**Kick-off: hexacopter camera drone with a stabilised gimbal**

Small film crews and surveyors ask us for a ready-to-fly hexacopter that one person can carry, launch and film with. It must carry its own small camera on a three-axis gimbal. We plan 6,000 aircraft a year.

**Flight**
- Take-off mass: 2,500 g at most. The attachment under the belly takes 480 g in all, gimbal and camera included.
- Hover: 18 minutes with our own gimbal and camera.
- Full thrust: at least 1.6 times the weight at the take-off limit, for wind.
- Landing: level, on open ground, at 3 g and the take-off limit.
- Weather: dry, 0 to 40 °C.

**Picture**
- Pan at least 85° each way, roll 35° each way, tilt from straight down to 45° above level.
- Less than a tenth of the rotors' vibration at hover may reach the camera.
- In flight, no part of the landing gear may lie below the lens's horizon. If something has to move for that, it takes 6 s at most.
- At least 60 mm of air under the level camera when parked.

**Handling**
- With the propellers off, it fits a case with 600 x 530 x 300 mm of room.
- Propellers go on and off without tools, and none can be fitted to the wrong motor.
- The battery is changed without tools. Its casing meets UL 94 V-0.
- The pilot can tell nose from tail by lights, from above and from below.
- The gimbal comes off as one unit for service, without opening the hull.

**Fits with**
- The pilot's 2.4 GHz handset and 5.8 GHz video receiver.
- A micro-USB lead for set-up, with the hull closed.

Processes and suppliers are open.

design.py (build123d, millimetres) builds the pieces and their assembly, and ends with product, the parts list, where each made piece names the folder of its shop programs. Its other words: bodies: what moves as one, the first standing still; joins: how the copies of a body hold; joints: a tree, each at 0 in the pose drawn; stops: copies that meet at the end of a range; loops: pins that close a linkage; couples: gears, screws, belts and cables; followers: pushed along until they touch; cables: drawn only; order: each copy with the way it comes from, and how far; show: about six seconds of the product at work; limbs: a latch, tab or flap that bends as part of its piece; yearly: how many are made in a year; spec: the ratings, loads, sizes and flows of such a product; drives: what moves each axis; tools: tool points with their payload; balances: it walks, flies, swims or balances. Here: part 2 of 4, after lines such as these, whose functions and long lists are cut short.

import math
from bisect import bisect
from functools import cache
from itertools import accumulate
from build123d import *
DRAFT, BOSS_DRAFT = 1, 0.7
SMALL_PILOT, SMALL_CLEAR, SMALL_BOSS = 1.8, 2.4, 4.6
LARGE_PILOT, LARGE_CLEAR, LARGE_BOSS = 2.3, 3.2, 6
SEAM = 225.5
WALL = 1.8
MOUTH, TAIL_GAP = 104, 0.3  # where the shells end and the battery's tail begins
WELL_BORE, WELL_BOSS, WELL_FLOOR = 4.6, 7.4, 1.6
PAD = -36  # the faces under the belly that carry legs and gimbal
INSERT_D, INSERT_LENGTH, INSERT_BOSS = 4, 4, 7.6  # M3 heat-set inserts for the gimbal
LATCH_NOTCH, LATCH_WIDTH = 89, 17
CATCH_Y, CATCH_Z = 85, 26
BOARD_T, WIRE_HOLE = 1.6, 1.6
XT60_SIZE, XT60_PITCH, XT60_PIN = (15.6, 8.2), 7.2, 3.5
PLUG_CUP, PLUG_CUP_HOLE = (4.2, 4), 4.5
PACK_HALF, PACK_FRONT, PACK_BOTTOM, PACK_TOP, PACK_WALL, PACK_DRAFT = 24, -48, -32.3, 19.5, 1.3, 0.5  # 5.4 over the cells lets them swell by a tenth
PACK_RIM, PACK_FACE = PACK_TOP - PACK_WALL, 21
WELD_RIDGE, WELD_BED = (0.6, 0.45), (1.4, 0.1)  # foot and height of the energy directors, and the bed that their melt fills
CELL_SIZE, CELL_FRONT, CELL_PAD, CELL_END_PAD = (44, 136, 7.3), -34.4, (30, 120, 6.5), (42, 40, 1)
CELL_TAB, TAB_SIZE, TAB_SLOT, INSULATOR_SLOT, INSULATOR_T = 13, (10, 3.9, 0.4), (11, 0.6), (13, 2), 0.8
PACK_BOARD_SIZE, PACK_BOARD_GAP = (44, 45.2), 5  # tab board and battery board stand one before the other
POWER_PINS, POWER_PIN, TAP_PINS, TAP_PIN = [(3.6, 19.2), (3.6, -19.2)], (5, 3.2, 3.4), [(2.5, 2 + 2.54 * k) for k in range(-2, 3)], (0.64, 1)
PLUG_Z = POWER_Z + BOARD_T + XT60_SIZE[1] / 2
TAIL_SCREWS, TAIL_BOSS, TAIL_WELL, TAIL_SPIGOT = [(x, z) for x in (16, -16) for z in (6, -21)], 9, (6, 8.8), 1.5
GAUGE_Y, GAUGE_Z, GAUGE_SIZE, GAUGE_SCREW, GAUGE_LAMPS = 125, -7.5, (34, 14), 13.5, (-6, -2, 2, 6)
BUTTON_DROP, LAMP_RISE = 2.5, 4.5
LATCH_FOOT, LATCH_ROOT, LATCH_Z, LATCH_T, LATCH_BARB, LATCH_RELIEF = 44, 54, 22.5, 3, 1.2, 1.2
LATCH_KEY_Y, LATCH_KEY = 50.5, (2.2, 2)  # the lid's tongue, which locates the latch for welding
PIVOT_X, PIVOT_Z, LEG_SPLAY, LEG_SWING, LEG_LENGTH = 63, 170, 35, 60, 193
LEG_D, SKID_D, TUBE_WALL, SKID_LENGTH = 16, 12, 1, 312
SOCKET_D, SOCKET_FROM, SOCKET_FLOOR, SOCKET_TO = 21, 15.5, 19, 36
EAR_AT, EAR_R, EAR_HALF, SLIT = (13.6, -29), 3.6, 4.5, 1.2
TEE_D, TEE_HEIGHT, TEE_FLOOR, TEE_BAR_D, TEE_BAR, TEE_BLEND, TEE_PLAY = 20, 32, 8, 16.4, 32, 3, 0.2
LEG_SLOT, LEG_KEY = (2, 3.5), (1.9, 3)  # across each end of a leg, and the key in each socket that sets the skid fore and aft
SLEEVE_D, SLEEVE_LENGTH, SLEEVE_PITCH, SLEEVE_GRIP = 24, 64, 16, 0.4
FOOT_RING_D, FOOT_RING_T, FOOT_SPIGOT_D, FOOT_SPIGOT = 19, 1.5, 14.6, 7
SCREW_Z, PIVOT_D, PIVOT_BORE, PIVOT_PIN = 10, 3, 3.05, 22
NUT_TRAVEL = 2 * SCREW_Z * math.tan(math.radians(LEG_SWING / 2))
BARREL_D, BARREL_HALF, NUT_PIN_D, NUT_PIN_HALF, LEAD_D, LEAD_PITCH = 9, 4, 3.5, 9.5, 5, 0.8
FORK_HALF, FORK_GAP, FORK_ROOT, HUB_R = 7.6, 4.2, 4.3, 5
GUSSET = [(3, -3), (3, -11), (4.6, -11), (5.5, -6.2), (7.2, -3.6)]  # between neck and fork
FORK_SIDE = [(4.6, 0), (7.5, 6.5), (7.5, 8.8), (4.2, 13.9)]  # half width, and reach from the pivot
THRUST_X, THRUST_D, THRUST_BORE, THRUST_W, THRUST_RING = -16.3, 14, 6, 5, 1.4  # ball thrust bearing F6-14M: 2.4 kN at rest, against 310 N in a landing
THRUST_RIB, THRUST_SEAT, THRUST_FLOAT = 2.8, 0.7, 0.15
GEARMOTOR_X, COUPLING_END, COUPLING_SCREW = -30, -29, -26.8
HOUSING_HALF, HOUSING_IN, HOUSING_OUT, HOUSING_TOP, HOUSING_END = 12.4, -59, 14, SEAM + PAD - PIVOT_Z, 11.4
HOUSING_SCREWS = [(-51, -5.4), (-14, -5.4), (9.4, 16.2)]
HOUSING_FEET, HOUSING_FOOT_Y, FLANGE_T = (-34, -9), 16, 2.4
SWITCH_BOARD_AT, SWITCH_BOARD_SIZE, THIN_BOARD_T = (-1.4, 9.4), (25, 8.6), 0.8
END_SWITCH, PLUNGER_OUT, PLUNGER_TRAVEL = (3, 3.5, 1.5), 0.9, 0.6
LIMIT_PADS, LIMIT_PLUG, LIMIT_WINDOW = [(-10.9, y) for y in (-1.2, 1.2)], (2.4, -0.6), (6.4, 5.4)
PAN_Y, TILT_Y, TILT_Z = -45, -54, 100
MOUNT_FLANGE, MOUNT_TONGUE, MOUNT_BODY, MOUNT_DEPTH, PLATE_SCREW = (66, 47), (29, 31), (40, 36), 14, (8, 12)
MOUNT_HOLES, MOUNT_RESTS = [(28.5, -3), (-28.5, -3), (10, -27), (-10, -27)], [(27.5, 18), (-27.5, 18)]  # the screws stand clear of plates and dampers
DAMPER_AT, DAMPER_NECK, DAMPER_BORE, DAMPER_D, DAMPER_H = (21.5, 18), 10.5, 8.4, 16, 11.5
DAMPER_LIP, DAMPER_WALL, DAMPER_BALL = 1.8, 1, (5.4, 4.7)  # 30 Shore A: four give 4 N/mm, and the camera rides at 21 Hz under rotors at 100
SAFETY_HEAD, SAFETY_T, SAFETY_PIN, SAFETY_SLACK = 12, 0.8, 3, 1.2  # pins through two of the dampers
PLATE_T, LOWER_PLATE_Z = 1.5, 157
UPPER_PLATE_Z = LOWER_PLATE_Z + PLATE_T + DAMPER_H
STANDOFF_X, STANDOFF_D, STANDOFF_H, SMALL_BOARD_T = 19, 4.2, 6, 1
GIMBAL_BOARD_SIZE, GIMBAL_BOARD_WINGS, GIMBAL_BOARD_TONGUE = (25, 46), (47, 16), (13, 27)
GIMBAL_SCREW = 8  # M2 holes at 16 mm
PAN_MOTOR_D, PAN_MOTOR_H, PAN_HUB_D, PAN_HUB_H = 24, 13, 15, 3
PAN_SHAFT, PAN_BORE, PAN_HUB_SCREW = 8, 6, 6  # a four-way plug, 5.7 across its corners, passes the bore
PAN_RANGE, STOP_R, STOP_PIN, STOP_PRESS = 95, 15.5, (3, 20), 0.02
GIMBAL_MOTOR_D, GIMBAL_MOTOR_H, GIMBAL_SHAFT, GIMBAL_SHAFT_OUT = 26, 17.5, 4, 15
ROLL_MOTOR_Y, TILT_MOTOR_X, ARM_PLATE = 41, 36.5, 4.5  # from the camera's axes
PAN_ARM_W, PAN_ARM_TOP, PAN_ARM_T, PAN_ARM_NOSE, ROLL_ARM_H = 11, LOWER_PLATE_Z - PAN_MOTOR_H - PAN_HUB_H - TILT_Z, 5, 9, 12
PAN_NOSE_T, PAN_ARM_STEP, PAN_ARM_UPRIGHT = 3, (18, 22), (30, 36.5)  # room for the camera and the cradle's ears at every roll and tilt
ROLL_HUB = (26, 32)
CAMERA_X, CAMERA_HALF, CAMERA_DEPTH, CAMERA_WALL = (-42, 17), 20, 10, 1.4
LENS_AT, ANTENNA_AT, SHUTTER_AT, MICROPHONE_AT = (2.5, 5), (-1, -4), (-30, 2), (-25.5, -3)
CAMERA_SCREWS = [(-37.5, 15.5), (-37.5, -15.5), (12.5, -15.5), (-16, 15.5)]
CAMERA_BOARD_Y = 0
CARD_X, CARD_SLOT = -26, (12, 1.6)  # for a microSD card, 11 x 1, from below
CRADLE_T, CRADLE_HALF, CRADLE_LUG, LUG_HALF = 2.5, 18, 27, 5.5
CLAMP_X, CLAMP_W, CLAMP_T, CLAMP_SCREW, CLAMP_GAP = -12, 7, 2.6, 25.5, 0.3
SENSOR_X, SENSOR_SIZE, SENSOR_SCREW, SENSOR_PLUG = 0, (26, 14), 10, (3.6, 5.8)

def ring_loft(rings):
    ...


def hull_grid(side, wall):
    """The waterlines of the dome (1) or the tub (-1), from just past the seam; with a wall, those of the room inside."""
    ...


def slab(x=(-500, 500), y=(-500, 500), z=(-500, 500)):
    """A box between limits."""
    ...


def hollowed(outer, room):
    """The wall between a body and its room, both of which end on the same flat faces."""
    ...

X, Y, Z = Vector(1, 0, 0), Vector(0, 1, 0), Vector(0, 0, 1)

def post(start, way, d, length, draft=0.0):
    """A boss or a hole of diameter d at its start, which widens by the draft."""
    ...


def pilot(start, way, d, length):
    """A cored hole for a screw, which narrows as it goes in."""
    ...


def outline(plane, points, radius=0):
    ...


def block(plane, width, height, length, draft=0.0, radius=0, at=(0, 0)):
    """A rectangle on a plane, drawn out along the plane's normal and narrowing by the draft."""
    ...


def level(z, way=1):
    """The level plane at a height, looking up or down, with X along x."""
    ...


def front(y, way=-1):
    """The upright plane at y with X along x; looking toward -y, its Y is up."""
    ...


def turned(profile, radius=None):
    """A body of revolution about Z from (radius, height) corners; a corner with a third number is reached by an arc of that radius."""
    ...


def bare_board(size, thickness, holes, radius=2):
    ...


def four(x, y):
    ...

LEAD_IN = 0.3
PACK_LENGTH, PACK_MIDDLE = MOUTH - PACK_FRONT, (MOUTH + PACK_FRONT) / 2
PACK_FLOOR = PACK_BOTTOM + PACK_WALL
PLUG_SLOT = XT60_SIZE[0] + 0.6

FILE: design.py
PLUG_SILL = PLUG_Z - XT60_SIZE[1] / 2 - 0.2
PACK_BOARD_Z = PACK_FLOOR + PACK_BOARD_SIZE[1] / 2
TAB_BOARD_Y = CELL_FRONT - INSULATOR_T  # of each board, the face toward the cells
PACK_BOARD_Y = TAB_BOARD_Y - BOARD_T - PACK_BOARD_GAP
CELL_HEIGHTS = [PACK_FLOOR + (k + 0.5) * CELL_SIZE[2] for k in range(6)]
TAB_SLOTS = [(way * CELL_TAB, z - PACK_BOARD_Z) for z in CELL_HEIGHTS for way in (1, -1)]
TAIL_SEAT = MOUTH + TAIL_BOSS
GAUGE_LEAD_X, GAUGE_NOTCH = 18.3, (4.4, 3)


def plug_slot(play):
    return block(level(PACK_RIM, -1), PLUG_SLOT + 0.7 - play, 8, PACK_RIM - PLUG_SILL, PACK_DRAFT, at=(0, -PACK_FRONT))


def tray_body():
    with BuildPart() as part:
        add(block(level(PACK_RIM, -1), 2 * PACK_HALF, PACK_LENGTH, PACK_RIM - PACK_BOTTOM, PACK_DRAFT, 2.5, at=(0, -PACK_MIDDLE)))
        add(slab(x=(-PACK_FACE, PACK_FACE), y=(MOUTH - 1, MOUTH), z=(PACK_BOTTOM, PACK_RIM)))  # the flat face that the tail is screwed to
    return part.part.solid()


def with_ridges(piece, lines, z):
    """The piece as moulded: along each line an energy director for the ultrasonic weld stands in a shallow bed."""
    (foot, height), (width, depth) = WELD_RIDGE, WELD_BED
    for start, end in lines:
        way = Vector(end) - Vector(start)
        plane = Plane((*start, z - depth), x_dir=Z.cross(way), z_dir=way)
        bed, ridge = (Solid.extrude(outline(plane, section).face(), way) for section in ([(-width / 2, 0), (width / 2, 0), (width / 2, 1), (-width / 2, 1)],
                                                                                         [(-foot / 2, 0), (foot / 2, 0), (0, height)]))
        piece = piece.cut(bed).fuse(ridge)
    return piece


def make_battery_tray(welded=True):
    """As moulded, its rim carries the ridges that melt into the lid."""
    depth, rib_x = PACK_RIM - PACK_BOTTOM, PACK_HALF - PACK_WALL - 1.2
    side, ends = PACK_HALF - PACK_WALL / 2, (PACK_FRONT + PACK_WALL / 2, MOUTH - PACK_WALL / 2)
    with BuildPart() as part:
        add(tray_body())
        add(block(level(PACK_RIM, -1), 2 * (PACK_HALF - PACK_WALL), PACK_LENGTH - 2 * PACK_WALL, depth - PACK_WALL, PACK_DRAFT, 1.2, at=(0, -PACK_MIDDLE)), mode=Mode.SUBTRACT)
        for hand in (1, -1):  # a groove for the battery board in each side, and a rib that stops the tab board and the cells behind it
            add([block(level(PACK_FLOOR - 0.2), 3, 1.6, 12, PACK_DRAFT, at=(hand * rib_x, y)) for y in (PACK_BOARD_Y + 0.9, PACK_BOARD_Y - BOARD_T - 0.9)])
            add(block(level(PACK_FLOOR - 0.2), 3.6, 2, 40, PACK_DRAFT, at=(hand * rib_x, TAB_BOARD_Y - BOARD_T - 1.05)))
        add([post((x, TAIL_SEAT, z), -Y, LARGE_BOSS - 0.4, TAIL_BOSS, DRAFT) for x, z in TAIL_SCREWS])
        add([pilot((x, TAIL_SEAT, z), -Y, LARGE_PILOT, TAIL_BOSS) for x, z in TAIL_SCREWS], mode=Mode.SUBTRACT)
        add([plug_slot(0), block(level(PACK_RIM, -1), GAUGE_NOTCH[0], 8, GAUGE_NOTCH[1], DRAFT, at=(GAUGE_LEAD_X, -MOUTH))], mode=Mode.SUBTRACT)
    seam = [((hand * side, ends[0] + 2), (hand * side, ends[1] - 2)) for hand in (1, -1)] + [((hand * (PLUG_SLOT / 2 + 1), ends[0]), (hand * (side - 2), ends[0])) for hand in (1, -1)]
    return part.part if welded else with_ridges(part.part, [*seam, ((2 - side, ends[1]), (GAUGE_LEAD_X - GAUGE_NOTCH[0], ends[1]))], PACK_RIM)


def make_battery_lid(welded=True):
    """As moulded, it carries three ridges that melt into the latch's foot."""
    inside = 2 * (PACK_HALF - PACK_WALL) - 0.2, PACK_LENGTH - 2 * PACK_WALL - 0.2
    with BuildPart() as part:
        add(block(level(PACK_RIM), 2 * PACK_HALF, PACK_LENGTH, PACK_WALL, DRAFT, 2.5, at=(0, PACK_MIDDLE)))
        chamfer(part.faces().sort_by(Axis.Z)[-1].edges(), 0.4)
        for hand in (1, -1):  # tongues that locate it in the tray
            add(block(level(PACK_RIM, -1), 1, inside[1] - 4, 1.4, DRAFT, at=(hand * (inside[0] - 1) / 2, -PACK_MIDDLE)))
        add(block(level(PACK_RIM, -1), PLUG_SLOT + 0.4, 1.7, PACK_RIM - PLUG_Z - XT60_SIZE[1] / 2 - 0.2, PACK_DRAFT, at=(0, -PACK_FRONT - 0.85)))  # shuts the slot over the plug
        add(block(level(PACK_TOP), LATCH_WIDTH - 2, LATCH_KEY[0] - 0.1, LATCH_KEY[1] - 0.1, DRAFT, at=(0, LATCH_KEY_Y)))
    seam = [((1 - LATCH_WIDTH / 2, y), (LATCH_WIDTH / 2 - 1, y)) for y in (LATCH_FOOT + 1.2, LATCH_FOOT + 3.8, LATCH_ROOT - 1.2)]
    return part.part if welded else with_ridges(part.part, seam, PACK_TOP)


@cache
def tail_body(wall=0):
    return ring_loft(hull_grid(-1, wall)[:1:-1] + hull_grid(1, wall)[1:]).cut(slab(y=(-200, MOUTH + TAIL_GAP))).solid()


GAUGE_SCREWS = [(way * GAUGE_SCREW, GAUGE_Z) for way in (1, -1)]


@cache
def tail_room():
    bosses = [post((x, TAIL_SEAT - TAIL_SPIGOT, z), Y, TAIL_WELL[1], 30, BOSS_DRAFT) for x, z in TAIL_SCREWS] + [post((x, GAUGE_Y, z), Y, SMALL_BOSS, 15, DRAFT) for x, z in GAUGE_SCREWS]
    return tail_body(WALL).cut(*bosses).solid()


def tail_pilots():
    """Sockets for the tray's bosses, and the holes of the gauge board's screws."""
    return [post((x, TAIL_SEAT, z), -Y, LARGE_BOSS - 0.2, TAIL_SPIGOT + 1, 2) for x, z in TAIL_SCREWS] + [pilot((x, GAUGE_Y - 1, z), Y, SMALL_PILOT, 7.5) for x, z in GAUGE_SCREWS]


def tail_openings():
    """Button, lamps, and the wells through which the tail is screwed to the tray from outside."""
    wells = [post((x, TAIL_SEAT + WELL_FLOOR, z), Y, TAIL_WELL[0], 30, BOSS_DRAFT).fuse(post((x, TAIL_SEAT, z), Y, LARGE_CLEAR, 3)) for x, z in TAIL_SCREWS]
    return wells + [post((0, GAUGE_Y + 7, GAUGE_Z - BUTTON_DROP), Y, 6.4, 8, DRAFT)] + [post((x, GAUGE_Y + 7, GAUGE_Z + LAMP_RISE), Y, 2, 8) for x in GAUGE_LAMPS]


def make_battery_tail():
    with BuildPart() as part:
        add(hollowed(tail_body(), tail_room()))
        add(tail_pilots() + tail_openings(), mode=Mode.SUBTRACT)
    return part.part


def make_battery_latch():
    """A springy arm on the lid: its barb catches behind the rib in the upper shell, and its button stands in the notch."""
    top, end = LATCH_Z + LATCH_T, MOUTH - 0.4
    groove = [(LATCH_KEY_Y + way * LATCH_KEY[0] / 2, PACK_TOP + deep * LATCH_KEY[1]) for way, deep in ((-1, 0), (-1, 1), (1, 1), (1, 0))]
    side = [(LATCH_FOOT, PACK_TOP), *groove, (LATCH_ROOT, PACK_TOP), (LATCH_ROOT, LATCH_Z), (LATCH_NOTCH, LATCH_Z), (end, LATCH_Z + LATCH_RELIEF), (end, 29.2), (LATCH_NOTCH + 2, 32.2),
            (LATCH_NOTCH + 2, top), (CATCH_Y - 0.3, top), (CATCH_Y - 0.3, CATCH_Z + LATCH_BARB), (CATCH_Y - 1.3, CATCH_Z + LATCH_BARB), (CATCH_Y - 6, top), (LATCH_ROOT - 3, top), (LATCH_FOOT, PACK_TOP + 1.8)]
    hollow = [(LATCH_NOTCH + 3.8, top), (end - 1.8, top), (end - 1.8, 27.8), (LATCH_NOTCH + 3.8, 30)]
    with BuildPart() as part:
        extrude(outline(Plane.YZ, side), LATCH_WIDTH / 2 - 0.5, dir=X, taper=0.5)
        extrude(outline(Plane.YZ.offset(LATCH_WIDTH / 2), hollow), LATCH_WIDTH / 2 - 0.8, dir=-X, taper=DRAFT, mode=Mode.SUBTRACT)
        mirror(about=Plane.YZ)
    return part.part


def make_cell():
    """A pouch cell with its two tabs, which pass through the slots of the tab board."""
    width, length, thick = CELL_SIZE
    with BuildPart() as part:
        with BuildSketch(front(0)):
            RectangleRounded(width, thick, 2)
        extrude(amount=-length)
        with Locations((CELL_TAB, -TAB_SIZE[1] / 2, 0), (-CELL_TAB, -TAB_SIZE[1] / 2, 0)):
            Box(*TAB_SIZE)
    return part.part


LINK_HOLES = [(x, y, POWER_PIN[2]) for x, y in POWER_PINS] + [(x, y, TAP_PIN[1]) for x, y in TAP_PINS]


def slotted(holes, slot, thickness):
    with BuildPart() as part:
        add(bare_board(PACK_BOARD_SIZE, thickness, holes, 1))
        with BuildSketch():
            with Locations(*TAB_SLOTS):
                SlotOverall(*slot)
        extrude(amount=thickness, mode=Mode.SUBTRACT)
    return part.part


def make_cell_insulator():
    return slotted([], INSULATOR_SLOT, INSULATOR_T)


def make_tab_board():
    return slotted(LINK_HOLES, TAB_SLOT, BOARD_T)


def make_battery_board():
    return bare_board(PACK_BOARD_SIZE, BOARD_T, LINK_HOLES + [(way * XT60_PITCH / 2, PLUG_Z - PACK_BOARD_Z, PLUG_CUP_HOLE) for way in (1, -1)], 1)


def make_power_pin():
    """Stands between two boards, and ends within the lower one."""
    with BuildPart() as part:
        add([post((0, 0, 0), Z, POWER_PIN[0], PACK_BOARD_GAP), post((0, 0, 0.2 - BOARD_T), Z, POWER_PIN[1], PACK_BOARD_GAP + 2 * BOARD_T + 0.6)])
    return part.part


def make_tap_header():
    with BuildPart() as part:
        add(block(level(0), 2.5, 2.54 * len(TAP_PINS), PACK_BOARD_GAP, at=TAP_PINS[2]))
        add([block(level(0.2 - BOARD_T), TAP_PIN[0], TAP_PIN[0], PACK_BOARD_GAP + 2 * BOARD_T + 0.6, at=pin) for pin in TAP_PINS])
    return part.part


def make_gauge_board():
    return bare_board(GAUGE_SIZE, BOARD_T, [(way * GAUGE_SCREW, 0, SMALL_CLEAR) for way in (1, -1)])


def make_push_button(size, height, cap):
    with BuildPart() as part:
        add([block(level(0), size, size, 3.5), post((0, 0, 3.5), Z, 2.5, height - 6), post((0, 0, height - 3.5), Z, cap, 3.5)])
    return part.part


# ---------------------------------------------------------------- legs

HOUSING_INSIDE = HOUSING_HALF - WALL
GEARMOTOR_SIZE, GEARMOTOR_LENGTH = (12, 10), 24  # N20
HOUSING_BOTTOM, MOTOR_WIRE_Z, MOTOR_TAG = -4, -0.8, (4.5, 1.5)
LIMIT_SOCKET = (SWITCH_BOARD_AT[0] + LIMIT_PLUG[0], SWITCH_BOARD_AT[1] - LIMIT_PLUG[1])


def housing_body():
    top = HOUSING_TOP
    outside = [(HOUSING_IN, HOUSING_BOTTOM), (-8, HOUSING_BOTTOM), (-5, -7), (5, -7), (HOUSING_OUT, 4), (HOUSING_OUT, top + 1), (HOUSING_IN, top + 1)]
    with BuildPart() as part:
        extrude(outline(front(0), outside), HOUSING_HALF, dir=-Y, taper=DRAFT)
        for x in HOUSING_FEET:
            add(block(front(-HOUSING_HALF + 1), 9, FLANGE_T + 1, HOUSING_FOOT_Y - HOUSING_HALF + 4.5, 0.5, at=(x, top - FLANGE_T / 2 + 0.5)))
        add([post((x, -HOUSING_HALF, z), Y, SMALL_BOSS, HOUSING_HALF, DRAFT) for x, z in HOUSING_SCREWS if z < 0])
        split(bisect_by=level(top), keep=Keep.BOTTOM)
    return part.part.solid()


def housing_top_holes():
    return [post((x, -HOUSING_FOOT_Y, HOUSING_TOP), -Z, LARGE_CLEAR, 3) for x in HOUSING_FEET]


def limit_window():
    """The leg's lead is plugged into the back of the limit switch board from outside."""
    return block(front(-HOUSING_INSIDE), *LIMIT_WINDOW, WALL, DRAFT, 0.8, at=LIMIT_SOCKET)


def make_retract_housing(half):
    """One half of the housing, open at the middle plane: "switch" takes the limit switches, "guide" guides the nut."""
    top = HOUSING_TOP
    inside = [(HOUSING_IN + WALL, HOUSING_BOTTOM + WALL), (-7.3, HOUSING_BOTTOM + WALL), (-4.3, -5.2), (3, -5.2), (HOUSING_END, 5), (HOUSING_END, top - WALL),
              (HOUSING_IN + WALL, top - WALL)]
    swing = [(-5.6, -9), (16, -9), (16, 7), (10, 7), (-5.6, 0)]
    rib = lambda x, t=1.5, low=2.2: block(front(-HOUSING_INSIDE - 0.2, 1), t + 0.2, top - 1 - low, HOUSING_INSIDE + 0.2, 0.5, at=(x, -(top - 1 + low) / 2))
    along = lambda x, d, length: post((x, 0, SCREW_Z), X, d, length)
    rear, bearing = GEARMOTOR_X - GEARMOTOR_LENGTH, THRUST_X - THRUST_W
    bulkhead = bearing + (THRUST_SEAT - THRUST_RIB) / 2
    with BuildPart() as part:
        add(housing_body())
        extrude(outline(front(0), inside), HOUSING_INSIDE, dir=-Y, taper=DRAFT, mode=Mode.SUBTRACT)
        add([rib(rear + 4), rib(GEARMOTOR_X - 2), rib(bulkhead, THRUST_RIB + THRUST_SEAT, HOUSING_BOTTOM + 1)])
        add(rib(rear - 0.9, low=SCREW_Z + 3))  # stops the motor above its solder tags
        add(block(front(0), 6, 2.4, 2, DRAFT, at=(bulkhead, MOTOR_WIRE_Z)), mode=Mode.SUBTRACT)
        add([post((x, 0, z), -Y, SMALL_BOSS - 0.2, HOUSING_INSIDE + 0.2, BOSS_DRAFT) for x, z in HOUSING_SCREWS if z > 0])
        extrude(outline(front(0), swing), FORK_HALF + 0.3, dir=-Y, taper=DRAFT, mode=Mode.SUBTRACT)
        add(post((0, -FORK_HALF - 0.3, 0), -Y, 7.6, HOUSING_INSIDE - FORK_HALF, DRAFT))
        if half == "guide":
            add([block(front(-HOUSING_INSIDE - 0.1, 1), 21, 1.6, HOUSING_INSIDE - FORK_HALF - 0.2, at=(1.4, -SCREW_Z - way * (NUT_PIN_D / 2 + 0.9))) for way in (1, -1)])
        else:
            add(limit_window(), mode=Mode.SUBTRACT)
        # seats of the gearmotor, the thrust bearing, the screw's tip and the pivot pin
        add([block(front(0), GEARMOTOR_LENGTH + 0.2, GEARMOTOR_SIZE[1] + 0.25, GEARMOTOR_SIZE[0] / 2 + 0.05, 0.5, at=(GEARMOTOR_X - GEARMOTOR_LENGTH / 2, SCREW_Z)),
             along(bearing - THRUST_RIB - 1, THRUST_BORE + 0.2, THRUST_W), along(bearing, THRUST_D, THRUST_RING),
             along(LEAD_TO, PIVOT_D + 0.2, LEAD_TIP + THRUST_FLOAT - LEAD_TO), post((0, 0, 0), -Y, PIVOT_D, PIVOT_PIN / 2 + 0.3)], mode=Mode.SUBTRACT)
        add([pilot((x, 0, z), -Y, SMALL_CLEAR + 0.25 if half == "switch" else SMALL_PILOT, HOUSING_HALF) for x, z in HOUSING_SCREWS], mode=Mode.SUBTRACT)
        add(housing_top_holes(), mode=Mode.SUBTRACT)
        if half == "guide":
            mirror(about=Plane.XZ, mode=Mode.REPLACE)
    return part.part


def make_limit_board():
    return bare_board(SWITCH_BOARD_SIZE, THIN_BOARD_T, [], 1)


def make_end_switch():
    """The origin is on the board, under the face that the plunger leaves toward -x."""
    with BuildPart() as part:
        add(block(level(0), *END_SWITCH, at=(END_SWITCH[0] / 2, 0)))
        add(slab(x=(0, 2), y=(-0.65, 0.65), z=(0.35, 1.25)), mode=Mode.SUBTRACT)
    return part.part


def make_switch_plunger():
    with BuildPart() as part:
        add(block(level(0.4), 2 + PLUNGER_OUT - PLUNGER_TRAVEL, 1.2, 0.8, radius=0.3, at=((2 - PLUNGER_OUT - PLUNGER_TRAVEL) / 2, 0)))
    return part.part


def make_gearmotor_case():
    with BuildPart() as part:
        add(block(level(0, -1), *GEARMOTOR_SIZE, 9))
        add(post((0, 0, -9), -Z, GEARMOTOR_SIZE[0], GEARMOTOR_LENGTH - 9) & slab(y=(-GEARMOTOR_SIZE[1] / 2, GEARMOTOR_SIZE[1] / 2)))
        add([post((0, 0, 0), Z, 4, 0.7), post((0, 0, -GEARMOTOR_LENGTH), -Z, 5, 1)])
        add([block(level(-GEARMOTOR_LENGTH, -1), 0.3, 1.5, MOTOR_TAG[1], at=(way * MOTOR_TAG[0], 0)) for way in (1, -1)])
        add(post((0, 0, -4), Z, 3.06, 5), mode=Mode.SUBTRACT)
    return part.part


def make_gearmotor_shaft():
    with BuildPart() as part:
        add(post((0, 0, -4), Z, PIVOT_D - 0.02, 14))
        add(slab(y=(1, 3), z=(2, 11)), mode=Mode.SUBTRACT)
    return part.part


# The lead screw lies along Z, with the same places as along the housing's X.
COUPLING_D, COUPLING_DRILL, COUPLING_DEPTH, LEAD_TIP, LEAD_RELIEF = 8, 2.8, 9.3, 12.9, (3.8, 1.5)
COUPLING_TO, LEAD_FROM, LEAD_TO = THRUST_X - THRUST_W - THRUST_RIB - 0.4, THRUST_X + LEAD_RELIEF[1], HOUSING_END - 0.6
END_SWITCH_X = NUT_TRAVEL / 2 + NUT_PIN_D / 2 + PLUNGER_OUT - PLUNGER_TRAVEL


def make_lead_screw():
    """A landing pushes it inward, and the lock nut on its shoulder presses on the thrust bearing; the raised leg's weight pushes its tip into a blind seat."""
    hub, seat, r, relief, floor = COUPLING_D / 2, THRUST_BORE / 2, LEAD_D / 2, LEAD_FROM - LEAD_RELIEF[1], COUPLING_END + COUPLING_DEPTH
    with BuildPart() as part:
        add(turned([(PIVOT_D / 2, COUPLING_END), (hub - LEAD_IN, COUPLING_END), (hub, COUPLING_END + LEAD_IN), (hub, COUPLING_TO), (seat, COUPLING_TO),
                    (seat, relief - LEAD_IN), (seat - LEAD_IN, relief), (LEAD_RELIEF[0] / 2, relief), (LEAD_RELIEF[0] / 2, LEAD_FROM), (r, LEAD_FROM),
                    (r, LEAD_TO - LEAD_IN), (r - LEAD_IN, LEAD_TO), (PIVOT_D / 2, LEAD_TO), (PIVOT_D / 2, LEAD_TIP - LEAD_IN), (PIVOT_D / 2 - LEAD_IN, LEAD_TIP), (0, LEAD_TIP),
                    (0, floor + 1.45), (COUPLING_DRILL / 2, floor + 0.6), (COUPLING_DRILL / 2, floor), (PIVOT_D / 2, floor)]))
        add(post((0, 0, COUPLING_SCREW), Y, 2, COUPLING_D), mode=Mode.SUBTRACT)
    return part.part


def make_thrust_race():
    """The thrust bearing's fixed ring with the cage of balls."""
    bore, cage = THRUST_BORE / 2 + 0.1, THRUST_W - THRUST_RING - 0.03
    with BuildPart() as part:
        add(turned([(bore, 0), (THRUST_D / 2, 0), (THRUST_D / 2, THRUST_RING), (THRUST_D / 2 - 0.4, THRUST_RING), (THRUST_D / 2 - 0.4, cage), (bore, cage)]))
    return part.part


def make_drive_nut():
    pin = NUT_PIN_D / 2
    half = [(pin - LEAD_IN, NUT_PIN_HALF), (pin, NUT_PIN_HALF - LEAD_IN), (pin, BARREL_HALF), (BARREL_D / 2, BARREL_HALF)]
    with BuildPart() as part:
        add(turned([(0, NUT_PIN_HALF), *half, *((r, -z) for r, z in half[::-1]), (0, -NUT_PIN_HALF)]))
        add(post((-5, 0, 0), X, LEAD_D, 10), mode=Mode.SUBTRACT)
    return part.part


FORK_ANGLE = LEG_SPLAY + LEG_SWING / 2  # from the leg's axis


def fork_gap(length=20, width=18):
    gap = block(level(FORK_ROOT + length, -1), width, 2 * (FORK_GAP + length * math.tan(math.radians(0.5))), length, 0.5)
    return Rot(0, FORK_ANGLE, 0) * gap.fillet(1.2, gap.edges().group_by(Axis.Z)[0].filter_by(Axis.X))


def leg_key(floor):
    key = block(floor, LEG_KEY[0], LEG_D + 2, LEG_KEY[1], 0.5)
    return key.chamfer(0.4, None, key.faces().sort_by(Axis(floor.origin, floor.z_dir))[-1].edges().filter_by(Axis.Y))


def socket_bore():
    bore = turned([(0, -SOCKET_FLOOR), (LEG_D / 2, -SOCKET_FLOOR), (LEG_D / 2, 0.5 - SOCKET_TO), (LEG_D / 2 + 0.5, -SOCKET_TO), (0, -SOCKET_TO)])
    return bore.cut(leg_key(level(-SOCKET_FLOOR, -1))).solid()


def socket_slit():
    return block(level(-SOCKET_TO), 14, SLIT + 0.25, SOCKET_TO - SOCKET_FLOOR - 3, 0.5, at=(12, 0))

def make_trunnion(bore=PIVOT_BORE):
    """Pivot hub, fork for the nut's pins, and the slit socket that clamps the leg."""
    ex, ez = EAR_AT
    slot = NUT_PIN_D + 0.2
    with BuildPart() as part:
        add([post((0, 0, 0), -Y, 2 * HUB_R, FORK_HALF, -0.5), block(front(0), 2 * HUB_R - 0.4, SOCKET_FROM + 1, FORK_HALF - 0.3, 0.5, at=(0, -(SOCKET_FROM + 1) / 2))])
        extrude(Rot(0, FORK_ANGLE, 0) * outline(front(0), FORK_SIDE + [(-x, z) for x, z in FORK_SIDE[::-1]]), FORK_HALF, dir=-Y, taper=0.5)
        extrude(outline(front(0), GUSSET), FORK_HALF - 0.3, dir=-Y, taper=0.5)
        add(block(front(-FORK_HALF, 1), 5, 9.6, FORK_HALF - 1.4, DRAFT, 1, at=(0, 9.8)), mode=Mode.SUBTRACT)
        add([post((ex, 0, ez), -Y, 2 * EAR_R, EAR_HALF, -DRAFT), block(front(0), 5.6, 2 * EAR_R - 0.4, EAR_HALF, DRAFT, at=(ex - 2.8, ez))])
        mirror(about=Plane.XZ)
        add(turned([(0, 1.2 - SOCKET_FROM), (SOCKET_D / 2 - 2, -SOCKET_FROM), (SOCKET_D / 2, -SOCKET_FROM - 2, 2), (SOCKET_D / 2, 0.6 - SOCKET_TO), (SOCKET_D / 2 - 0.6, -SOCKET_TO), (0, -SOCKET_TO)]))
        add([socket_bore(), socket_slit(), fork_gap(), post((0, 9, 0), -Y, bore, 18), post((ex, 9, ez), -Y, 2.7, 18)], mode=Mode.SUBTRACT)
        with BuildSketch(Plane.XZ):
            with Locations(Rot(0, 0, 90 - FORK_ANGLE) * Pos(SCREW_Z + 4.8, 0)):
                SlotCenterToCenter(10, slot)
        extrude(amount=9, both=True, mode=Mode.SUBTRACT)
    return part.part


def make_leg_tube():
    length = LEG_LENGTH - TEE_FLOOR - SOCKET_FLOOR
    with BuildPart() as part:
        add(make_ring(LEG_D - 2 * TUBE_WALL, LEG_D, length))
        add([block(end, LEG_SLOT[0], LEG_D + 2, LEG_SLOT[1]) for end in (level(0), level(length, -1))], mode=Mode.SUBTRACT)
    return part.part


def make_skid_tube():
    with BuildPart() as part:
        add(make_ring(SKID_D - 2 * TUBE_WALL, SKID_D, SKID_LENGTH))
        add(post((0, 0, SKID_LENGTH / 2), X, SMALL_CLEAR, SKID_D), mode=Mode.SUBTRACT)
    return part.part


TEE_SEAT = (SKID_D / 2 + 3.5, 0, 0)  # where the screw bears that pins the skid


def tee_socket():
    r = (LEG_D + TEE_PLAY) / 2
    bore = turned([(0, TEE_FLOOR), (r, TEE_FLOOR), (r, TEE_HEIGHT - 0.5), (r + 0.5, TEE_HEIGHT), (0, TEE_HEIGHT)])
    return bore.cut(leg_key(level(TEE_FLOOR))).solid()


def make_tee():
    """Joins leg and skid, which are bonded in; a key clocks the leg, and a screw on the outer side centres the skid."""
    with BuildPart() as part:
        add(Rot(90, 0, 0) * turned([(0, -TEE_BAR / 2), (TEE_BAR_D / 2 - 0.6, -TEE_BAR / 2), (TEE_BAR_D / 2, 0.6 - TEE_BAR / 2), (TEE_BAR_D / 2, TEE_BAR / 2 - 0.6),
                                    (TEE_BAR_D / 2 - 0.6, TEE_BAR / 2), (0, TEE_BAR / 2)]))
        add(turned([(0, 0), (TEE_BAR_D / 2 - 0.5, 0), (TEE_D / 2, TEE_FLOOR + 2), (TEE_D / 2, TEE_HEIGHT - 0.6), (TEE_D / 2 - 0.6, TEE_HEIGHT), (0, TEE_HEIGHT)]))
        fillet(part.edges().filter_by(GeomType.BSPLINE), TEE_BLEND)
        add(post(TEE_SEAT, -X, 6.4, 4, 8))
        add([post((0, TEE_BAR, 0), -Y, SKID_D + TEE_PLAY, 2 * TEE_BAR), tee_socket(), post(TEE_SEAT, -X, SMALL_PILOT, 5)], mode=Mode.SUBTRACT)
    return part.part


def make_foot_sleeve():
    r, end, ring = SLEEVE_D / 2, SLEEVE_LENGTH / 2, FOOT_RING_D / 2
    bore, seat, floor = (SKID_D - SLEEVE_GRIP) / 2, (FOOT_SPIGOT_D - 0.1 - SLEEVE_GRIP) / 2, end - FOOT_RING_T - FOOT_SPIGOT
    half = [(bore, floor), (seat, floor), (seat, end - FOOT_RING_T), (ring, end - FOOT_RING_T), (ring, end), (r - 2, end)]
    with BuildPart() as part:
        add(turned([*half, (r, end - 2, 2), (r, 2 - end), (r - 2, -end, 2), *((x, -z) for x, z in half[-2::-1])]))
        with BuildSketch(Plane.XZ):
            with Locations(*[(r, k * SLEEVE_PITCH) for k in (-1, 0, 1)]):
                Ellipse(1.8, 1.3)
        revolve(axis=Axis.Z, mode=Mode.SUBTRACT)
    return part.part


def make_foot_ring():
    bore = SKID_D / 2 + 0.02
    with BuildPart() as part:
        add(turned([(bore + 0.1, 0), (FOOT_RING_D / 2 - 0.03, 0), (FOOT_RING_D / 2 - 0.06, -FOOT_RING_T), (FOOT_SPIGOT_D / 2, -FOOT_RING_T),
                    (FOOT_SPIGOT_D / 2 - 0.12, -FOOT_RING_T - FOOT_SPIGOT), (bore + LEAD_IN, -FOOT_RING_T - FOOT_SPIGOT), (bore, LEAD_IN - FOOT_RING_T - FOOT_SPIGOT)]))
    return part.part


def make_tube_plug():
    with BuildPart() as part:
        add(turned([(0, 1.2), (SKID_D / 2 - 1, 1), (SKID_D / 2 - 0.1, 0), (SKID_D / 2 - TUBE_WALL, 0), (SKID_D / 2 - TUBE_WALL, -7), (SKID_D / 2 - 1.6, -8), (3.4, -8), (3.4, -0.6), (0, -0.6)]))
    return part.part


# ---------------------------------------------------------------- gimbal and camera

MOUNT_HEIGHT = SEAM + PAD - UPPER_PLATE_Z - PLATE_T
PAN_LEAD_Y, PAN_LEAD_NOTCH, SHAFT_LEAD_HOLE = 9.8, 4, 9
STOP_ANGLE = math.radians(PAN_RANGE) + 2 * math.asin((STOP_PIN[0] + STANDOFF_D) / 4 / STOP_R)
PAN_STOPS = [(way * STOP_R * math.sin(STOP_ANGLE), STOP_R * math.cos(STOP_ANGLE)) for way in (-1, 1)]


def mount_hollow():
    return block(level(0, -1), *(v - 2 * WALL + 0.3 for v in MOUNT_BODY), MOUNT_DEPTH - WALL, 8, 3.4)


def make_gimbal_mount():
    """A tray under the belly, with four feet for the upper damper plate."""
    with BuildPart() as part:
        with BuildSketch() as flange:
            Rectangle(*MOUNT_FLANGE)
            Rectangle(*MOUNT_TONGUE, align=(Align.CENTER, Align.MAX))
            fillet(flange.vertices(), 3)
        extrude(amount=FLANGE_T, dir=-Z, taper=DRAFT)
        add(block(level(-1, -1), *MOUNT_BODY, MOUNT_DEPTH - 1, 8, 5))
        add(mount_hollow(), mode=Mode.SUBTRACT)
        add([post((x, y, -MOUNT_HEIGHT), Z, SMALL_BOSS + 0.4, MOUNT_HEIGHT - MOUNT_DEPTH + 1, DRAFT) for x, y in four(*PLATE_SCREW)])
        add([post((x, y, -MOUNT_HEIGHT), Z, SMALL_PILOT, 8) for x, y in four(*PLATE_SCREW)], mode=Mode.SUBTRACT)
        add([post((x, y, 0), -Z, LARGE_CLEAR, 3) for x, y in MOUNT_HOLES], mode=Mode.SUBTRACT)
    return part.part


def damper_plate_plan(lobe, body, notch=False):
    """With a notch, the pan motor's leads slip in from the rear edge."""
    with BuildSketch() as plan:
        Rectangle(*body)
        with Locations(*four(*DAMPER_AT)):
            Circle(lobe)
        corners = plan.vertices().filter_by(lambda v: abs(abs(v.X) - body[0] / 2) < 1e-6 or abs(abs(v.Y) - body[1] / 2) < 1e-6)
        fillet(corners, 3)
        if notch:
            with Locations((0, PAN_LEAD_Y + 3.5)):
                RectangleRounded(PAN_LEAD_NOTCH, 10, 1, mode=Mode.SUBTRACT)
            fillet(plan.vertices().filter_by(lambda v: abs(v.X) < PAN_LEAD_NOTCH and v.Y > body[1] / 2 - 1e-6), 1)
    return plan.sketch


UPPER_PLATE = (9, (46, 42)), [(x, y, DAMPER_NECK) for x, y in four(*DAMPER_AT)] + [(x, y, SMALL_CLEAR) for x, y in four(*PLATE_SCREW)]
LOWER_PLATE = (10, (50, 27), True), ([(x, y, DAMPER_NECK) for x, y in four(*DAMPER_AT)] + [(way * STANDOFF_X, 0, STANDOFF_D) for way in (1, -1)]
                                     + [(x, y, 2.7) for x, y in PAN_STOPS] + [(way * GIMBAL_SCREW, 0, 2.2) for way in (1, -1)] + [(0, 0, SHAFT_LEAD_HOLE)])


def make_damper_plate(plan, holes):
    with BuildPart() as part:
        with BuildSketch():
            add(damper_plate_plan(*plan))
            for x, y, d in holes:
                with Locations((x, y)):
                    Circle(d / 2, mode=Mode.SUBTRACT)
        extrude(amount=PLATE_T)
    return part.part


def make_lead_bush():
    hole, bore, rim = SHAFT_LEAD_HOLE / 2, SHAFT_LEAD_HOLE / 2 - 0.75, SHAFT_LEAD_HOLE / 2 + 0.75
    with BuildPart() as part:
        add(turned([(bore, PLATE_T + 0.8), (rim, PLATE_T + 0.8), (rim, PLATE_T), (hole, PLATE_T), (hole, 0), (bore, 0)]))
    return part.part


def make_damper():
    """A thin-walled ball between two necks."""
    neck, bore, h, (ball_r, ball_z) = DAMPER_NECK / 2, DAMPER_BORE / 2, DAMPER_H / 2, DAMPER_BALL
    rise = DAMPER_D / 2 - ball_r
    radius = (ball_z ** 2 + rise ** 2) / (2 * rise)
    hollow = math.sqrt((radius - DAMPER_WALL) ** 2 - (bore + radius - DAMPER_D / 2) ** 2)
    half = [(ball_r, ball_z), (ball_r, h - 0.8), (neck + 1.3, h - 0.6), (neck + 1.3, h), (neck, h), (neck, h + PLATE_T), (neck + 1.2, h + PLATE_T), (neck + 1.2, h + PLATE_T + 0.6),
            (neck - 0.2, h + PLATE_T + DAMPER_LIP), (bore, h + PLATE_T + DAMPER_LIP)]
    with BuildPart() as part:
        add(turned([(*half[0], -radius), *half[1:], (bore, hollow), (bore, -hollow, radius - DAMPER_WALL), *((r, -z) for r, z in half[::-1])]))
    return part.part


SAFETY_REACH = DAMPER_H + 2 * (PLATE_T + DAMPER_LIP) + SAFETY_SLACK + SAFETY_T  # from under the head to under the retainer


def make_safety_pin():
    """Plugs a damper's upper neck, and catches the lower plate if the damper lets go."""
    plug, r, end = DAMPER_BORE / 2 + 0.1, SAFETY_PIN / 2, -SAFETY_REACH - 1
    with BuildPart() as part:
        add(turned([(0, SAFETY_T), (SAFETY_HEAD / 2, SAFETY_T), (SAFETY_HEAD / 2, 0), (plug, 0), (plug, -3), (r, -4), (r, end + LEAD_IN), (r - LEAD_IN, end), (0, end)]))
    return part.part


def make_gimbal_controller():
    with BuildPart() as part:
        with BuildSketch() as plan:
            Rectangle(*GIMBAL_BOARD_SIZE)
            Rectangle(*GIMBAL_BOARD_WINGS)
            Rectangle(*GIMBAL_BOARD_TONGUE, align=(Align.CENTER, Align.MAX))
            fillet(plan.vertices(), 1.2)
            with Locations((STANDOFF_X, 0), (-STANDOFF_X, 0)):
                Circle(1.35, mode=Mode.SUBTRACT)
        extrude(amount=SMALL_BOARD_T)
    return part.part


def make_sensor_board():
    return bare_board(SENSOR_SIZE, BOARD_T, [(way * SENSOR_SCREW, 0, 2.2) for way in (1, -1)])


def make_gimbal_stator(d, height, shaft):
    """Foot and wound stator of a gimbal motor: the foot's face is at z = 0, the bell above it."""
    with BuildPart() as part:
        add(turned([(shaft / 2 + 0.03, 0), (d / 2 - 0.4, 0), (d / 2, 0.4), (d / 2, 3.6), (5, 3.6), (5, 5.4), (d / 2 - 2.2, 5.4), (d / 2 - 2.2, height - 4),
                    (5, height - 4), (5, height - 2), (shaft / 2 + 0.03, height - 2)]))
        add([post((way * GIMBAL_SCREW, 0, 0), Z, 2, 3.6) for way in (1, -1)], mode=Mode.SUBTRACT)
    return part.part


def motor_can(d, height):
    return turned([(0, height), (d / 2 - 1, height), (d / 2, height - 1, 1), (d / 2, 3.8), (d / 2 - 1.9, 3.8), (d / 2 - 1.9, height - 1.8), (0, height - 1.8)])


def make_gimbal_rotor():
    """Bell with magnets, and the shaft through the foot, with a flat toward +x where it stands out."""
    with BuildPart() as part:
        add([motor_can(GIMBAL_MOTOR_D, GIMBAL_MOTOR_H), post((0, 0, -GIMBAL_SHAFT_OUT), Z, GIMBAL_SHAFT, GIMBAL_SHAFT_OUT + GIMBAL_MOTOR_H - 1)])
        add(slab(x=(GIMBAL_SHAFT / 2 - 0.5, 9), z=(-GIMBAL_SHAFT_OUT, 6.5 - GIMBAL_SHAFT_OUT)), mode=Mode.SUBTRACT)
    return part.part


PAN_HUB_Z, PAN_HUB_TAP = PAN_MOTOR_H + PAN_HUB_H, 4


def make_pan_rotor():
    """Bell with a hub, to which the arm is screwed; the hollow shaft is the arm's pilot."""
    end = PAN_HUB_Z + PAN_NOSE_T
    with BuildPart() as part:
        add(motor_can(PAN_MOTOR_D, PAN_MOTOR_H))
        add(turned([(0, 0), (PAN_SHAFT / 2, 0), (PAN_SHAFT / 2, PAN_MOTOR_H), (PAN_HUB_D / 2, PAN_MOTOR_H), (PAN_HUB_D / 2, PAN_HUB_Z), (PAN_SHAFT / 2, PAN_HUB_Z),
                    (PAN_SHAFT / 2, end - LEAD_IN), (PAN_SHAFT / 2 - LEAD_IN, end), (0, end)]))
        add([post((0, 0, 0), Z, PAN_BORE, end), post((0, PAN_MOTOR_D / 2, PAN_MOTOR_H - 3), -Y, 3, 1.4)], mode=Mode.SUBTRACT)
        add([post((0, way * PAN_HUB_SCREW, PAN_HUB_Z), -Z, 2, PAN_HUB_TAP) for way in (1, -1)], mode=Mode.SUBTRACT)
    return part.part


PAN_AXIS = PAN_Y - TILT_Y  # behind the camera's centre, which is the origin of the arms, the cradle and the clamp
PAN_ARM_FOOT, PAN_ARM_UNDER, PAN_NOSE_UNDER = ROLL_MOTOR_Y - ARM_PLATE, PAN_ARM_TOP - PAN_ARM_T, PAN_ARM_TOP - PAN_NOSE_T
PAN_ARM_SIDE = [(PAN_AXIS - PAN_ARM_NOSE, PAN_ARM_TOP), (PAN_AXIS - PAN_ARM_NOSE, PAN_NOSE_UNDER), (PAN_ARM_STEP[0], PAN_NOSE_UNDER), (PAN_ARM_STEP[1], PAN_ARM_UNDER),
                (PAN_ARM_UPRIGHT[0], PAN_ARM_UNDER), (PAN_ARM_UPRIGHT[0], 17), (PAN_ARM_FOOT, 11.5), (PAN_ARM_FOOT, -12),
                (ROLL_MOTOR_Y, -12), (ROLL_MOTOR_Y, 15), (PAN_ARM_UPRIGHT[1], 19), (PAN_ARM_UPRIGHT[1], PAN_ARM_TOP)]
# Holes: start, way, diameter, length, and how each is finished.
PAN_ARM_HOLES = [((0, PAN_AXIS, PAN_ARM_TOP), -Z, PAN_SHAFT, PAN_NOSE_T, "ream"), ((0, PAN_AXIS + STOP_R, PAN_ARM_TOP), -Z, STOP_PIN[0] - STOP_PRESS, PAN_ARM_T, "ream"),
                 *(((0, PAN_AXIS + way * PAN_HUB_SCREW, PAN_ARM_TOP), -Z, 2.2, PAN_NOSE_T, "drill") for way in (1, -1)),
                 ((0, ROLL_MOTOR_Y, 0), -Y, GIMBAL_SHAFT + 1, ARM_PLATE, "drill"), *(((0, ROLL_MOTOR_Y, way * GIMBAL_SCREW), -Y, 2.2, ARM_PLATE, "drill") for way in (1, -1))]


def bores(holes):
    return [post(start, way, d, length) for start, way, d, length, _ in holes]


def pan_arm_side():
    with BuildSketch(Plane.YZ) as side:
        Polygon(*PAN_ARM_SIDE, align=None)
        fillet(side.vertices().filter_by(lambda v: PAN_AXIS < v.X < 37 and v.Y > 0), 4)
        fillet(side.vertices().filter_by(lambda v: v.X > 36 and (v.Y < -11 or 14.9 < v.Y < 15.1)), 1.5)
    return side.sketch


def make_pan_arm():
    with BuildPart() as part:
        extrude(pan_arm_side(), PAN_ARM_W / 2, both=True)
        add(bores(PAN_ARM_HOLES), mode=Mode.SUBTRACT)
    return part.part


ROLL_ARM_FACE = TILT_MOTOR_X - ARM_PLATE
ROLL_ARM_PLAN = [(-6.5, ROLL_HUB[0]), (23, ROLL_HUB[0]), (ROLL_ARM_FACE, 14.5), (ROLL_ARM_FACE, -12), (TILT_MOTOR_X, -12), (TILT_MOTOR_X, 17), (25, ROLL_HUB[1]), (-6.5, ROLL_HUB[1])]
ROLL_ARM_HOLES = [((0, ROLL_HUB[1], 0), -Y, GIMBAL_SHAFT, ROLL_HUB[1] - ROLL_HUB[0], "ream"), ((0, sum(ROLL_HUB) / 2, ROLL_ARM_H / 2), -Z, 3, 4.9, "tap"),
                  ((TILT_MOTOR_X, 0, 0), -X, GIMBAL_SHAFT + 1, ARM_PLATE, "drill"), *(((TILT_MOTOR_X, way * GIMBAL_SCREW, 0), -X, 2.2, ARM_PLATE, "drill") for way in (1, -1))]


def roll_arm_plan():
    with BuildSketch() as plan:
        Polygon(*ROLL_ARM_PLAN, align=None)
        fillet(plan.vertices().filter_by(lambda v: v.X > 20 and v.Y > 0), 5)
        fillet(plan.vertices().filter_by(lambda v: v.X < 0 or v.Y < 0), 1.5)
    return plan.sketch


def make_roll_arm():
    with BuildPart() as part:
        extrude(roll_arm_plan(), ROLL_ARM_H / 2, both=True)
        add(bores(ROLL_ARM_HOLES), mode=Mode.SUBTRACT)
    return part.part


CRADLE_BACK, CRADLE_SIDE = CAMERA_DEPTH + CRADLE_T, CAMERA_X[1] + CRADLE_T
CRADLE_SET_X = CRADLE_LUG - 3
CRADLE_WINDOWS = [(-29, 0, 18, 30), (0, 11, 26, 7), (0, -11, 26, 7)]
CRADLE_HOLES = [((CRADLE_LUG, 0, 0), -X, GIMBAL_SHAFT, CRADLE_LUG - CAMERA_X[1], "ream"), ((CRADLE_SET_X, 0, LUG_HALF), -Z, 3, LUG_HALF - 1.1, "tap"),
                *(((CLAMP_X, CRADLE_BACK, way * CLAMP_SCREW), -Y, 2.7, CRADLE_T, "drill") for way in (1, -1)),
                *(((SENSOR_X + way * SENSOR_SCREW, CRADLE_BACK, 0), -Y, 2, CRADLE_T, "tap") for way in (1, -1))]


def cradle_back():
    with BuildSketch(front(CRADLE_BACK)) as back:
        with Locations(((CAMERA_X[0] + CRADLE_SIDE) / 2, 0)):
            Rectangle(CRADLE_SIDE - CAMERA_X[0], 2 * CRADLE_HALF)
        with Locations((CLAMP_X, 0)):
            SlotCenterToCenter(2 * CLAMP_SCREW, CLAMP_W, rotation=90)
        fillet(back.vertices().filter_by(lambda v: abs(abs(v.Y) - CRADLE_HALF) < 1e-6 and v.X < 0), 2.5)
        for x, z, width, height in CRADLE_WINDOWS:
            with Locations((x, z)):
                RectangleRounded(width, height, 3, mode=Mode.SUBTRACT)
    return back.sketch


def cradle_lug():
    with BuildSketch(front(0)) as lug:
        Polygon((CAMERA_X[1], -12), (CRADLE_SIDE, -12), (CRADLE_SIDE, -LUG_HALF), (CRADLE_LUG, -LUG_HALF), (CRADLE_LUG, LUG_HALF), (CRADLE_SIDE, LUG_HALF),
                (CRADLE_SIDE, 12), (CAMERA_X[1], 12), align=None)
        fillet(lug.vertices().filter_by(lambda v: abs(v.Y) < 6 and v.X < 20), 2.1)
        fillet(lug.vertices().filter_by(lambda v: v.X > CRADLE_LUG - 0.1), 1)
    return lug.sketch


def make_cradle():
    with BuildPart() as part:
        extrude(cradle_back(), CRADLE_T)
        add(slab(x=(CAMERA_X[1], CRADLE_SIDE), y=(1 - CAMERA_DEPTH, CAMERA_DEPTH), z=(-CRADLE_HALF, CRADLE_HALF)))
        extrude(cradle_lug(), LUG_HALF, both=True)
        add(bores(CRADLE_HOLES), mode=Mode.SUBTRACT)
    return part.part


CLAMP_END, CLAMP_LUG = CAMERA_DEPTH - CLAMP_GAP, 6.5
CLAMP_HOLES = [((0, CLAMP_END, way * CLAMP_SCREW), -Y, 2.5, CLAMP_LUG, "tap") for way in (1, -1)]


def clamp_side():
    inner = CAMERA_HALF + 0.1
    outer, lug = inner + CLAMP_T, CLAMP_SCREW + 2.6
    half = [(-CAMERA_DEPTH - CLAMP_T, outer), (CLAMP_END - CLAMP_LUG, outer), (CLAMP_END - CLAMP_LUG, lug), (CLAMP_END, lug), (CLAMP_END, inner), (-CAMERA_DEPTH, inner)]
    with BuildSketch(Plane.YZ) as side:
        Polygon(*half, *((y, -z) for y, z in half[::-1]), align=None)
        fillet(side.vertices().filter_by(lambda v: abs(abs(v.Y) - outer) < 1e-6 or abs(v.X + CAMERA_DEPTH) < 1e-6), 1.6)
        fillet(side.vertices().filter_by(lambda v: abs(v.Y) > lug - 0.1), 0.8)
    return side.sketch


def make_camera_clamp():
    """A stirrup round the camera; its ends stop short of the cradle, so that the screws squeeze."""
    with BuildPart() as part:
        extrude(clamp_side(), CLAMP_W / 2, both=True)
        add(bores(CLAMP_HOLES), mode=Mode.SUBTRACT)
    return part.part


CAMERA_W, CAMERA_MID = CAMERA_X[1] - CAMERA_X[0], sum(CAMERA_X) / 2
CAMERA_SPLIT = CAMERA_WALL - CAMERA_DEPTH
LENS_HOLE, JACK_HOLE, SHUTTER_HOLE, CAMERA_LEAD_HOLE, CAMERA_LEAD_AT = 15, 6.4, 7, 4.5, (-25, 10)


def camera_hollow():
    return block(front(CAMERA_SPLIT, 1), CAMERA_W - 2 * CAMERA_WALL, 2 * (CAMERA_HALF - CAMERA_WALL), CAMERA_DEPTH - CAMERA_SPLIT - CAMERA_WALL, 0.5, 0.8, at=(CAMERA_MID, 0))


def camera_wells():
    return [post((x, CAMERA_BOARD_Y + SMALL_BOARD_T + WELL_FLOOR, z), Y, WELL_BORE, 9, 0.5) for x, z in CAMERA_SCREWS]


def card_way(length):
    x, y = CARD_X, CAMERA_BOARD_Y + SMALL_BOARD_T + 1
    return slab(x=(x - CARD_SLOT[0] / 2, x + CARD_SLOT[0] / 2), y=(y - CARD_SLOT[1] / 2, y + CARD_SLOT[1] / 2), z=(2 - CAMERA_HALF - length, 2 - CAMERA_HALF))


def make_camera_case():
    depth = CAMERA_DEPTH - CAMERA_SPLIT
    seat = CAMERA_BOARD_Y + SMALL_BOARD_T
    with BuildPart() as part:
        add(block(front(CAMERA_SPLIT, 1), CAMERA_W, 2 * CAMERA_HALF, depth, 0.5, 2, at=(CAMERA_MID, 0)))
        add(camera_hollow(), mode=Mode.SUBTRACT)
        add([post((x, seat, z), Y, WELL_BOSS - 0.4, CAMERA_DEPTH - seat - 0.5, 0.5) for x, z in CAMERA_SCREWS])
        add(camera_wells() + [post((x, seat, z), Y, SMALL_CLEAR, 3) for x, z in CAMERA_SCREWS], mode=Mode.SUBTRACT)
        add([post((CAMERA_X[0], *ANTENNA_AT), X, JACK_HOLE, 2), post((*SHUTTER_AT, CAMERA_HALF), -Z, SHUTTER_HOLE, 2),
             post((CAMERA_LEAD_AT[0], CAMERA_DEPTH, CAMERA_LEAD_AT[1]), -Y, CAMERA_LEAD_HOLE, 2), card_way(3)], mode=Mode.SUBTRACT)
    return part.part


def make_camera_front():
    """The face, with the lens opening, three microphone slots and the hole of the pilot lamp."""
    mx, mz = MICROPHONE_AT
    with BuildPart() as part:
        add(block(front(CAMERA_SPLIT), CAMERA_W, 2 * CAMERA_HALF, CAMERA_WALL, DRAFT, 2, at=(CAMERA_MID, 0)))
        chamfer(part.faces().sort_by(Axis.Y)[0].edges(), 0.9)
        add([post((x, CAMERA_BOARD_Y, z), -Y, SMALL_BOSS - 0.2, CAMERA_BOARD_Y - CAMERA_SPLIT, BOSS_DRAFT) for x, z in CAMERA_SCREWS])
        add([pilot((x, CAMERA_BOARD_Y, z), -Y, SMALL_PILOT, 8.4) for x, z in CAMERA_SCREWS], mode=Mode.SUBTRACT)
        with BuildSketch(front(CAMERA_SPLIT)):
            with Locations(LENS_AT):
                Circle(LENS_HOLE / 2)
            for k, length in ((-1, 6), (0, 9), (1, 6)):
                with Locations((mx + 2.8 * k, mz)):
                    SlotOverall(length, 1.2, rotation=90)
            with Locations((-18.5, 12)):
                Circle(0.8)
        extrude(amount=CAMERA_WALL, mode=Mode.SUBTRACT)
    return part.part


def make_camera_module():
    """Sensor, encoder and video transmitter on one board, with an M12 lens holder and a card holder."""
    lx, lz = LENS_AT
    with BuildPart() as part:
        add(block(front(CAMERA_BOARD_Y, 1), CAMERA_W - 4, 2 * CAMERA_HALF - 4, SMALL_BOARD_T, radius=1, at=(CAMERA_MID, 0)))
        add([block(front(CAMERA_BOARD_Y), 17, 17, 3, at=LENS_AT), post((lx, CAMERA_BOARD_Y, lz), -Y, 14.4, 8), block(front(CAMERA_BOARD_Y), 18, 20, 3, at=(-21, -3)),
             block(front(CAMERA_BOARD_Y + SMALL_BOARD_T, 1), 22, 20, 3, at=(-4, 0)), block(front(CAMERA_BOARD_Y + SMALL_BOARD_T, 1), 14, 14, 2, at=(CARD_X, CAMERA_HALF - 9))])
        add([post((lx, CAMERA_BOARD_Y - 1, lz), -Y, 12, 8), slab(x=(-50, CAMERA_X[0] + 8), z=(ANTENNA_AT[1] - 4, ANTENNA_AT[1] + 4)),
             slab(x=(SHUTTER_AT[0] - 3.4, SHUTTER_AT[0] + 3.4), z=(CAMERA_HALF - 8, 30))], mode=Mode.SUBTRACT)
        add([post((x, CAMERA_BOARD_Y, z), Y, SMALL_CLEAR, 2) for x, z in CAMERA_SCREWS], mode=Mode.SUBTRACT)
    return part.part


def make_lens():
    """Wide-angle lens: the origin is on the camera's face, and it looks along +z."""
    with BuildPart() as part:
        add(turned([(0, -7), (6, -7), (6, 0.3), (10.4, 0.3), (10.4, 3), (12, 3), (12.5, 3.6), (12.5, 6.2), (12, 6.6), (12.5, 7), (12.5, 9.4), (11.4, 10.6), (10, 10.6),
                    (10, 15), (8.4, 15), (8.4, 14), (0, 14)]))
    return part.part


def make_lens_front():
    with BuildPart() as part:
        add(turned([(0, 14), (8.4, 14), (8.4, 16.4), (0, 18.4, -18.6)]))
    return part.part


def make_lens_bezel():
    with BuildPart() as part:
        add(turned([(8.4, 15), (10.3, 15), (10.3, 17.2), (9.8, 17.8), (9, 17.8), (8.4, 16.6)]))
    return part.part


def make_antenna_jack():
    """SMA bulkhead jack, 1/4-36: the origin is on the case's outside."""
    with BuildPart() as part:
        add([post((0, 0, -8), Z, 6.35, 13)])
    return part.part


def make_antenna_plug():
    with BuildPart() as part:
        with BuildSketch(level(0.6)):
            RegularPolygon(4, 6, major_radius=False)
        extrude(amount=5.4)
        add(post((0, 0, 6), Z, 4.4, 2.4))
        add(post((0, 0, 0), Z, 6.35, 5), mode=Mode.SUBTRACT)
    return part.part


def make_antenna():
    """The mushroom cap over the four wire lobes."""
    with BuildPart() as part:
        add(turned([(0, 8.4), (7, 8.4), (16, 10), (17.6, 12, -2.4), (17.6, 15), (10.5, 23.6, -12), (0, 25, -40)]))
    return part.part


# ---------------------------------------------------------------- standard parts

def make_screw(d, length, head, height, kind="pan"):
    """Pan, button or cap head, with its recess; a tapping screw ends in a point."""
    r, h = d / 2, head / 2
    tip = [(0, -length), (0.1 * d, -length), (r, 0.8 * d - length)] if kind == "tapping" else [(0, -length), (0.76 * r, -length), (r, 0.12 * d - length)]
    crown = {"cap": [(h, height - 0.2), (h - 0.2, height)], "button": [(h, 0.25), (0.42 * h, height, -head / 2)]}.get(kind, [(h, 0.5 * height), (0.62 * h, height, -height)])
    with BuildPart() as part:
        add(turned([*tip, (r, 0), (h, 0), *crown, (0, height)]))
        with BuildSketch(level(height)):
            if kind in ("cap", "button"):
                RegularPolygon(0.35 * d, 6, major_radius=False)
            else:
                Rectangle(d, 0.22 * d)
                Rectangle(0.22 * d, d)
        extrude(amount=-0.55 * height, mode=Mode.SUBTRACT)
    return part.part


def make_set_screw(d, length):
    with BuildPart() as part:
        add(turned([(0, -length), (0.38 * d, -length), (d / 2, 0.12 * d - length), (d / 2, 0), (0, 0)]))
        with BuildSketch():
            RegularPolygon(0.24 * d, 6, major_radius=False)
        extrude(amount=-0.39 * length, mode=Mode.SUBTRACT)
    return part.part


def make_ring(bore, outside, width):
    with BuildPart() as part:
        with BuildSketch():
            Circle(outside / 2)
            Circle(bore / 2, mode=Mode.SUBTRACT)
        extrude(amount=width)
    return part.part


def make_insert():
    with BuildPart() as part:
        add(turned([(1.5, 0), (INSERT_D / 2, 0), (INSERT_D / 2, -INSERT_LENGTH), (1.5, -INSERT_LENGTH)]))
    return part.part


def make_hex_nut(d, flats, height, collar=0):
    """With a collar, it holds a nylon ring."""
    r, corner = flats / 2 - 0.02, 0.6 * flats
    rise = (corner - r) * math.tan(math.radians(30))
    with BuildPart() as part:
        with BuildSketch():
            RegularPolygon(flats / 2, 6, major_radius=False)
        extrude(amount=height)
        add(turned([(d / 2, 0), (r, 0), (corner, rise), (corner, height - rise), (r, height), (d / 2, height)]), mode=Mode.INTERSECT)
        if collar:
            add(turned([(d / 2, height), (0.47 * flats, height), (0.4 * flats, height + collar), (d / 2, height + collar)]))
    return part.part
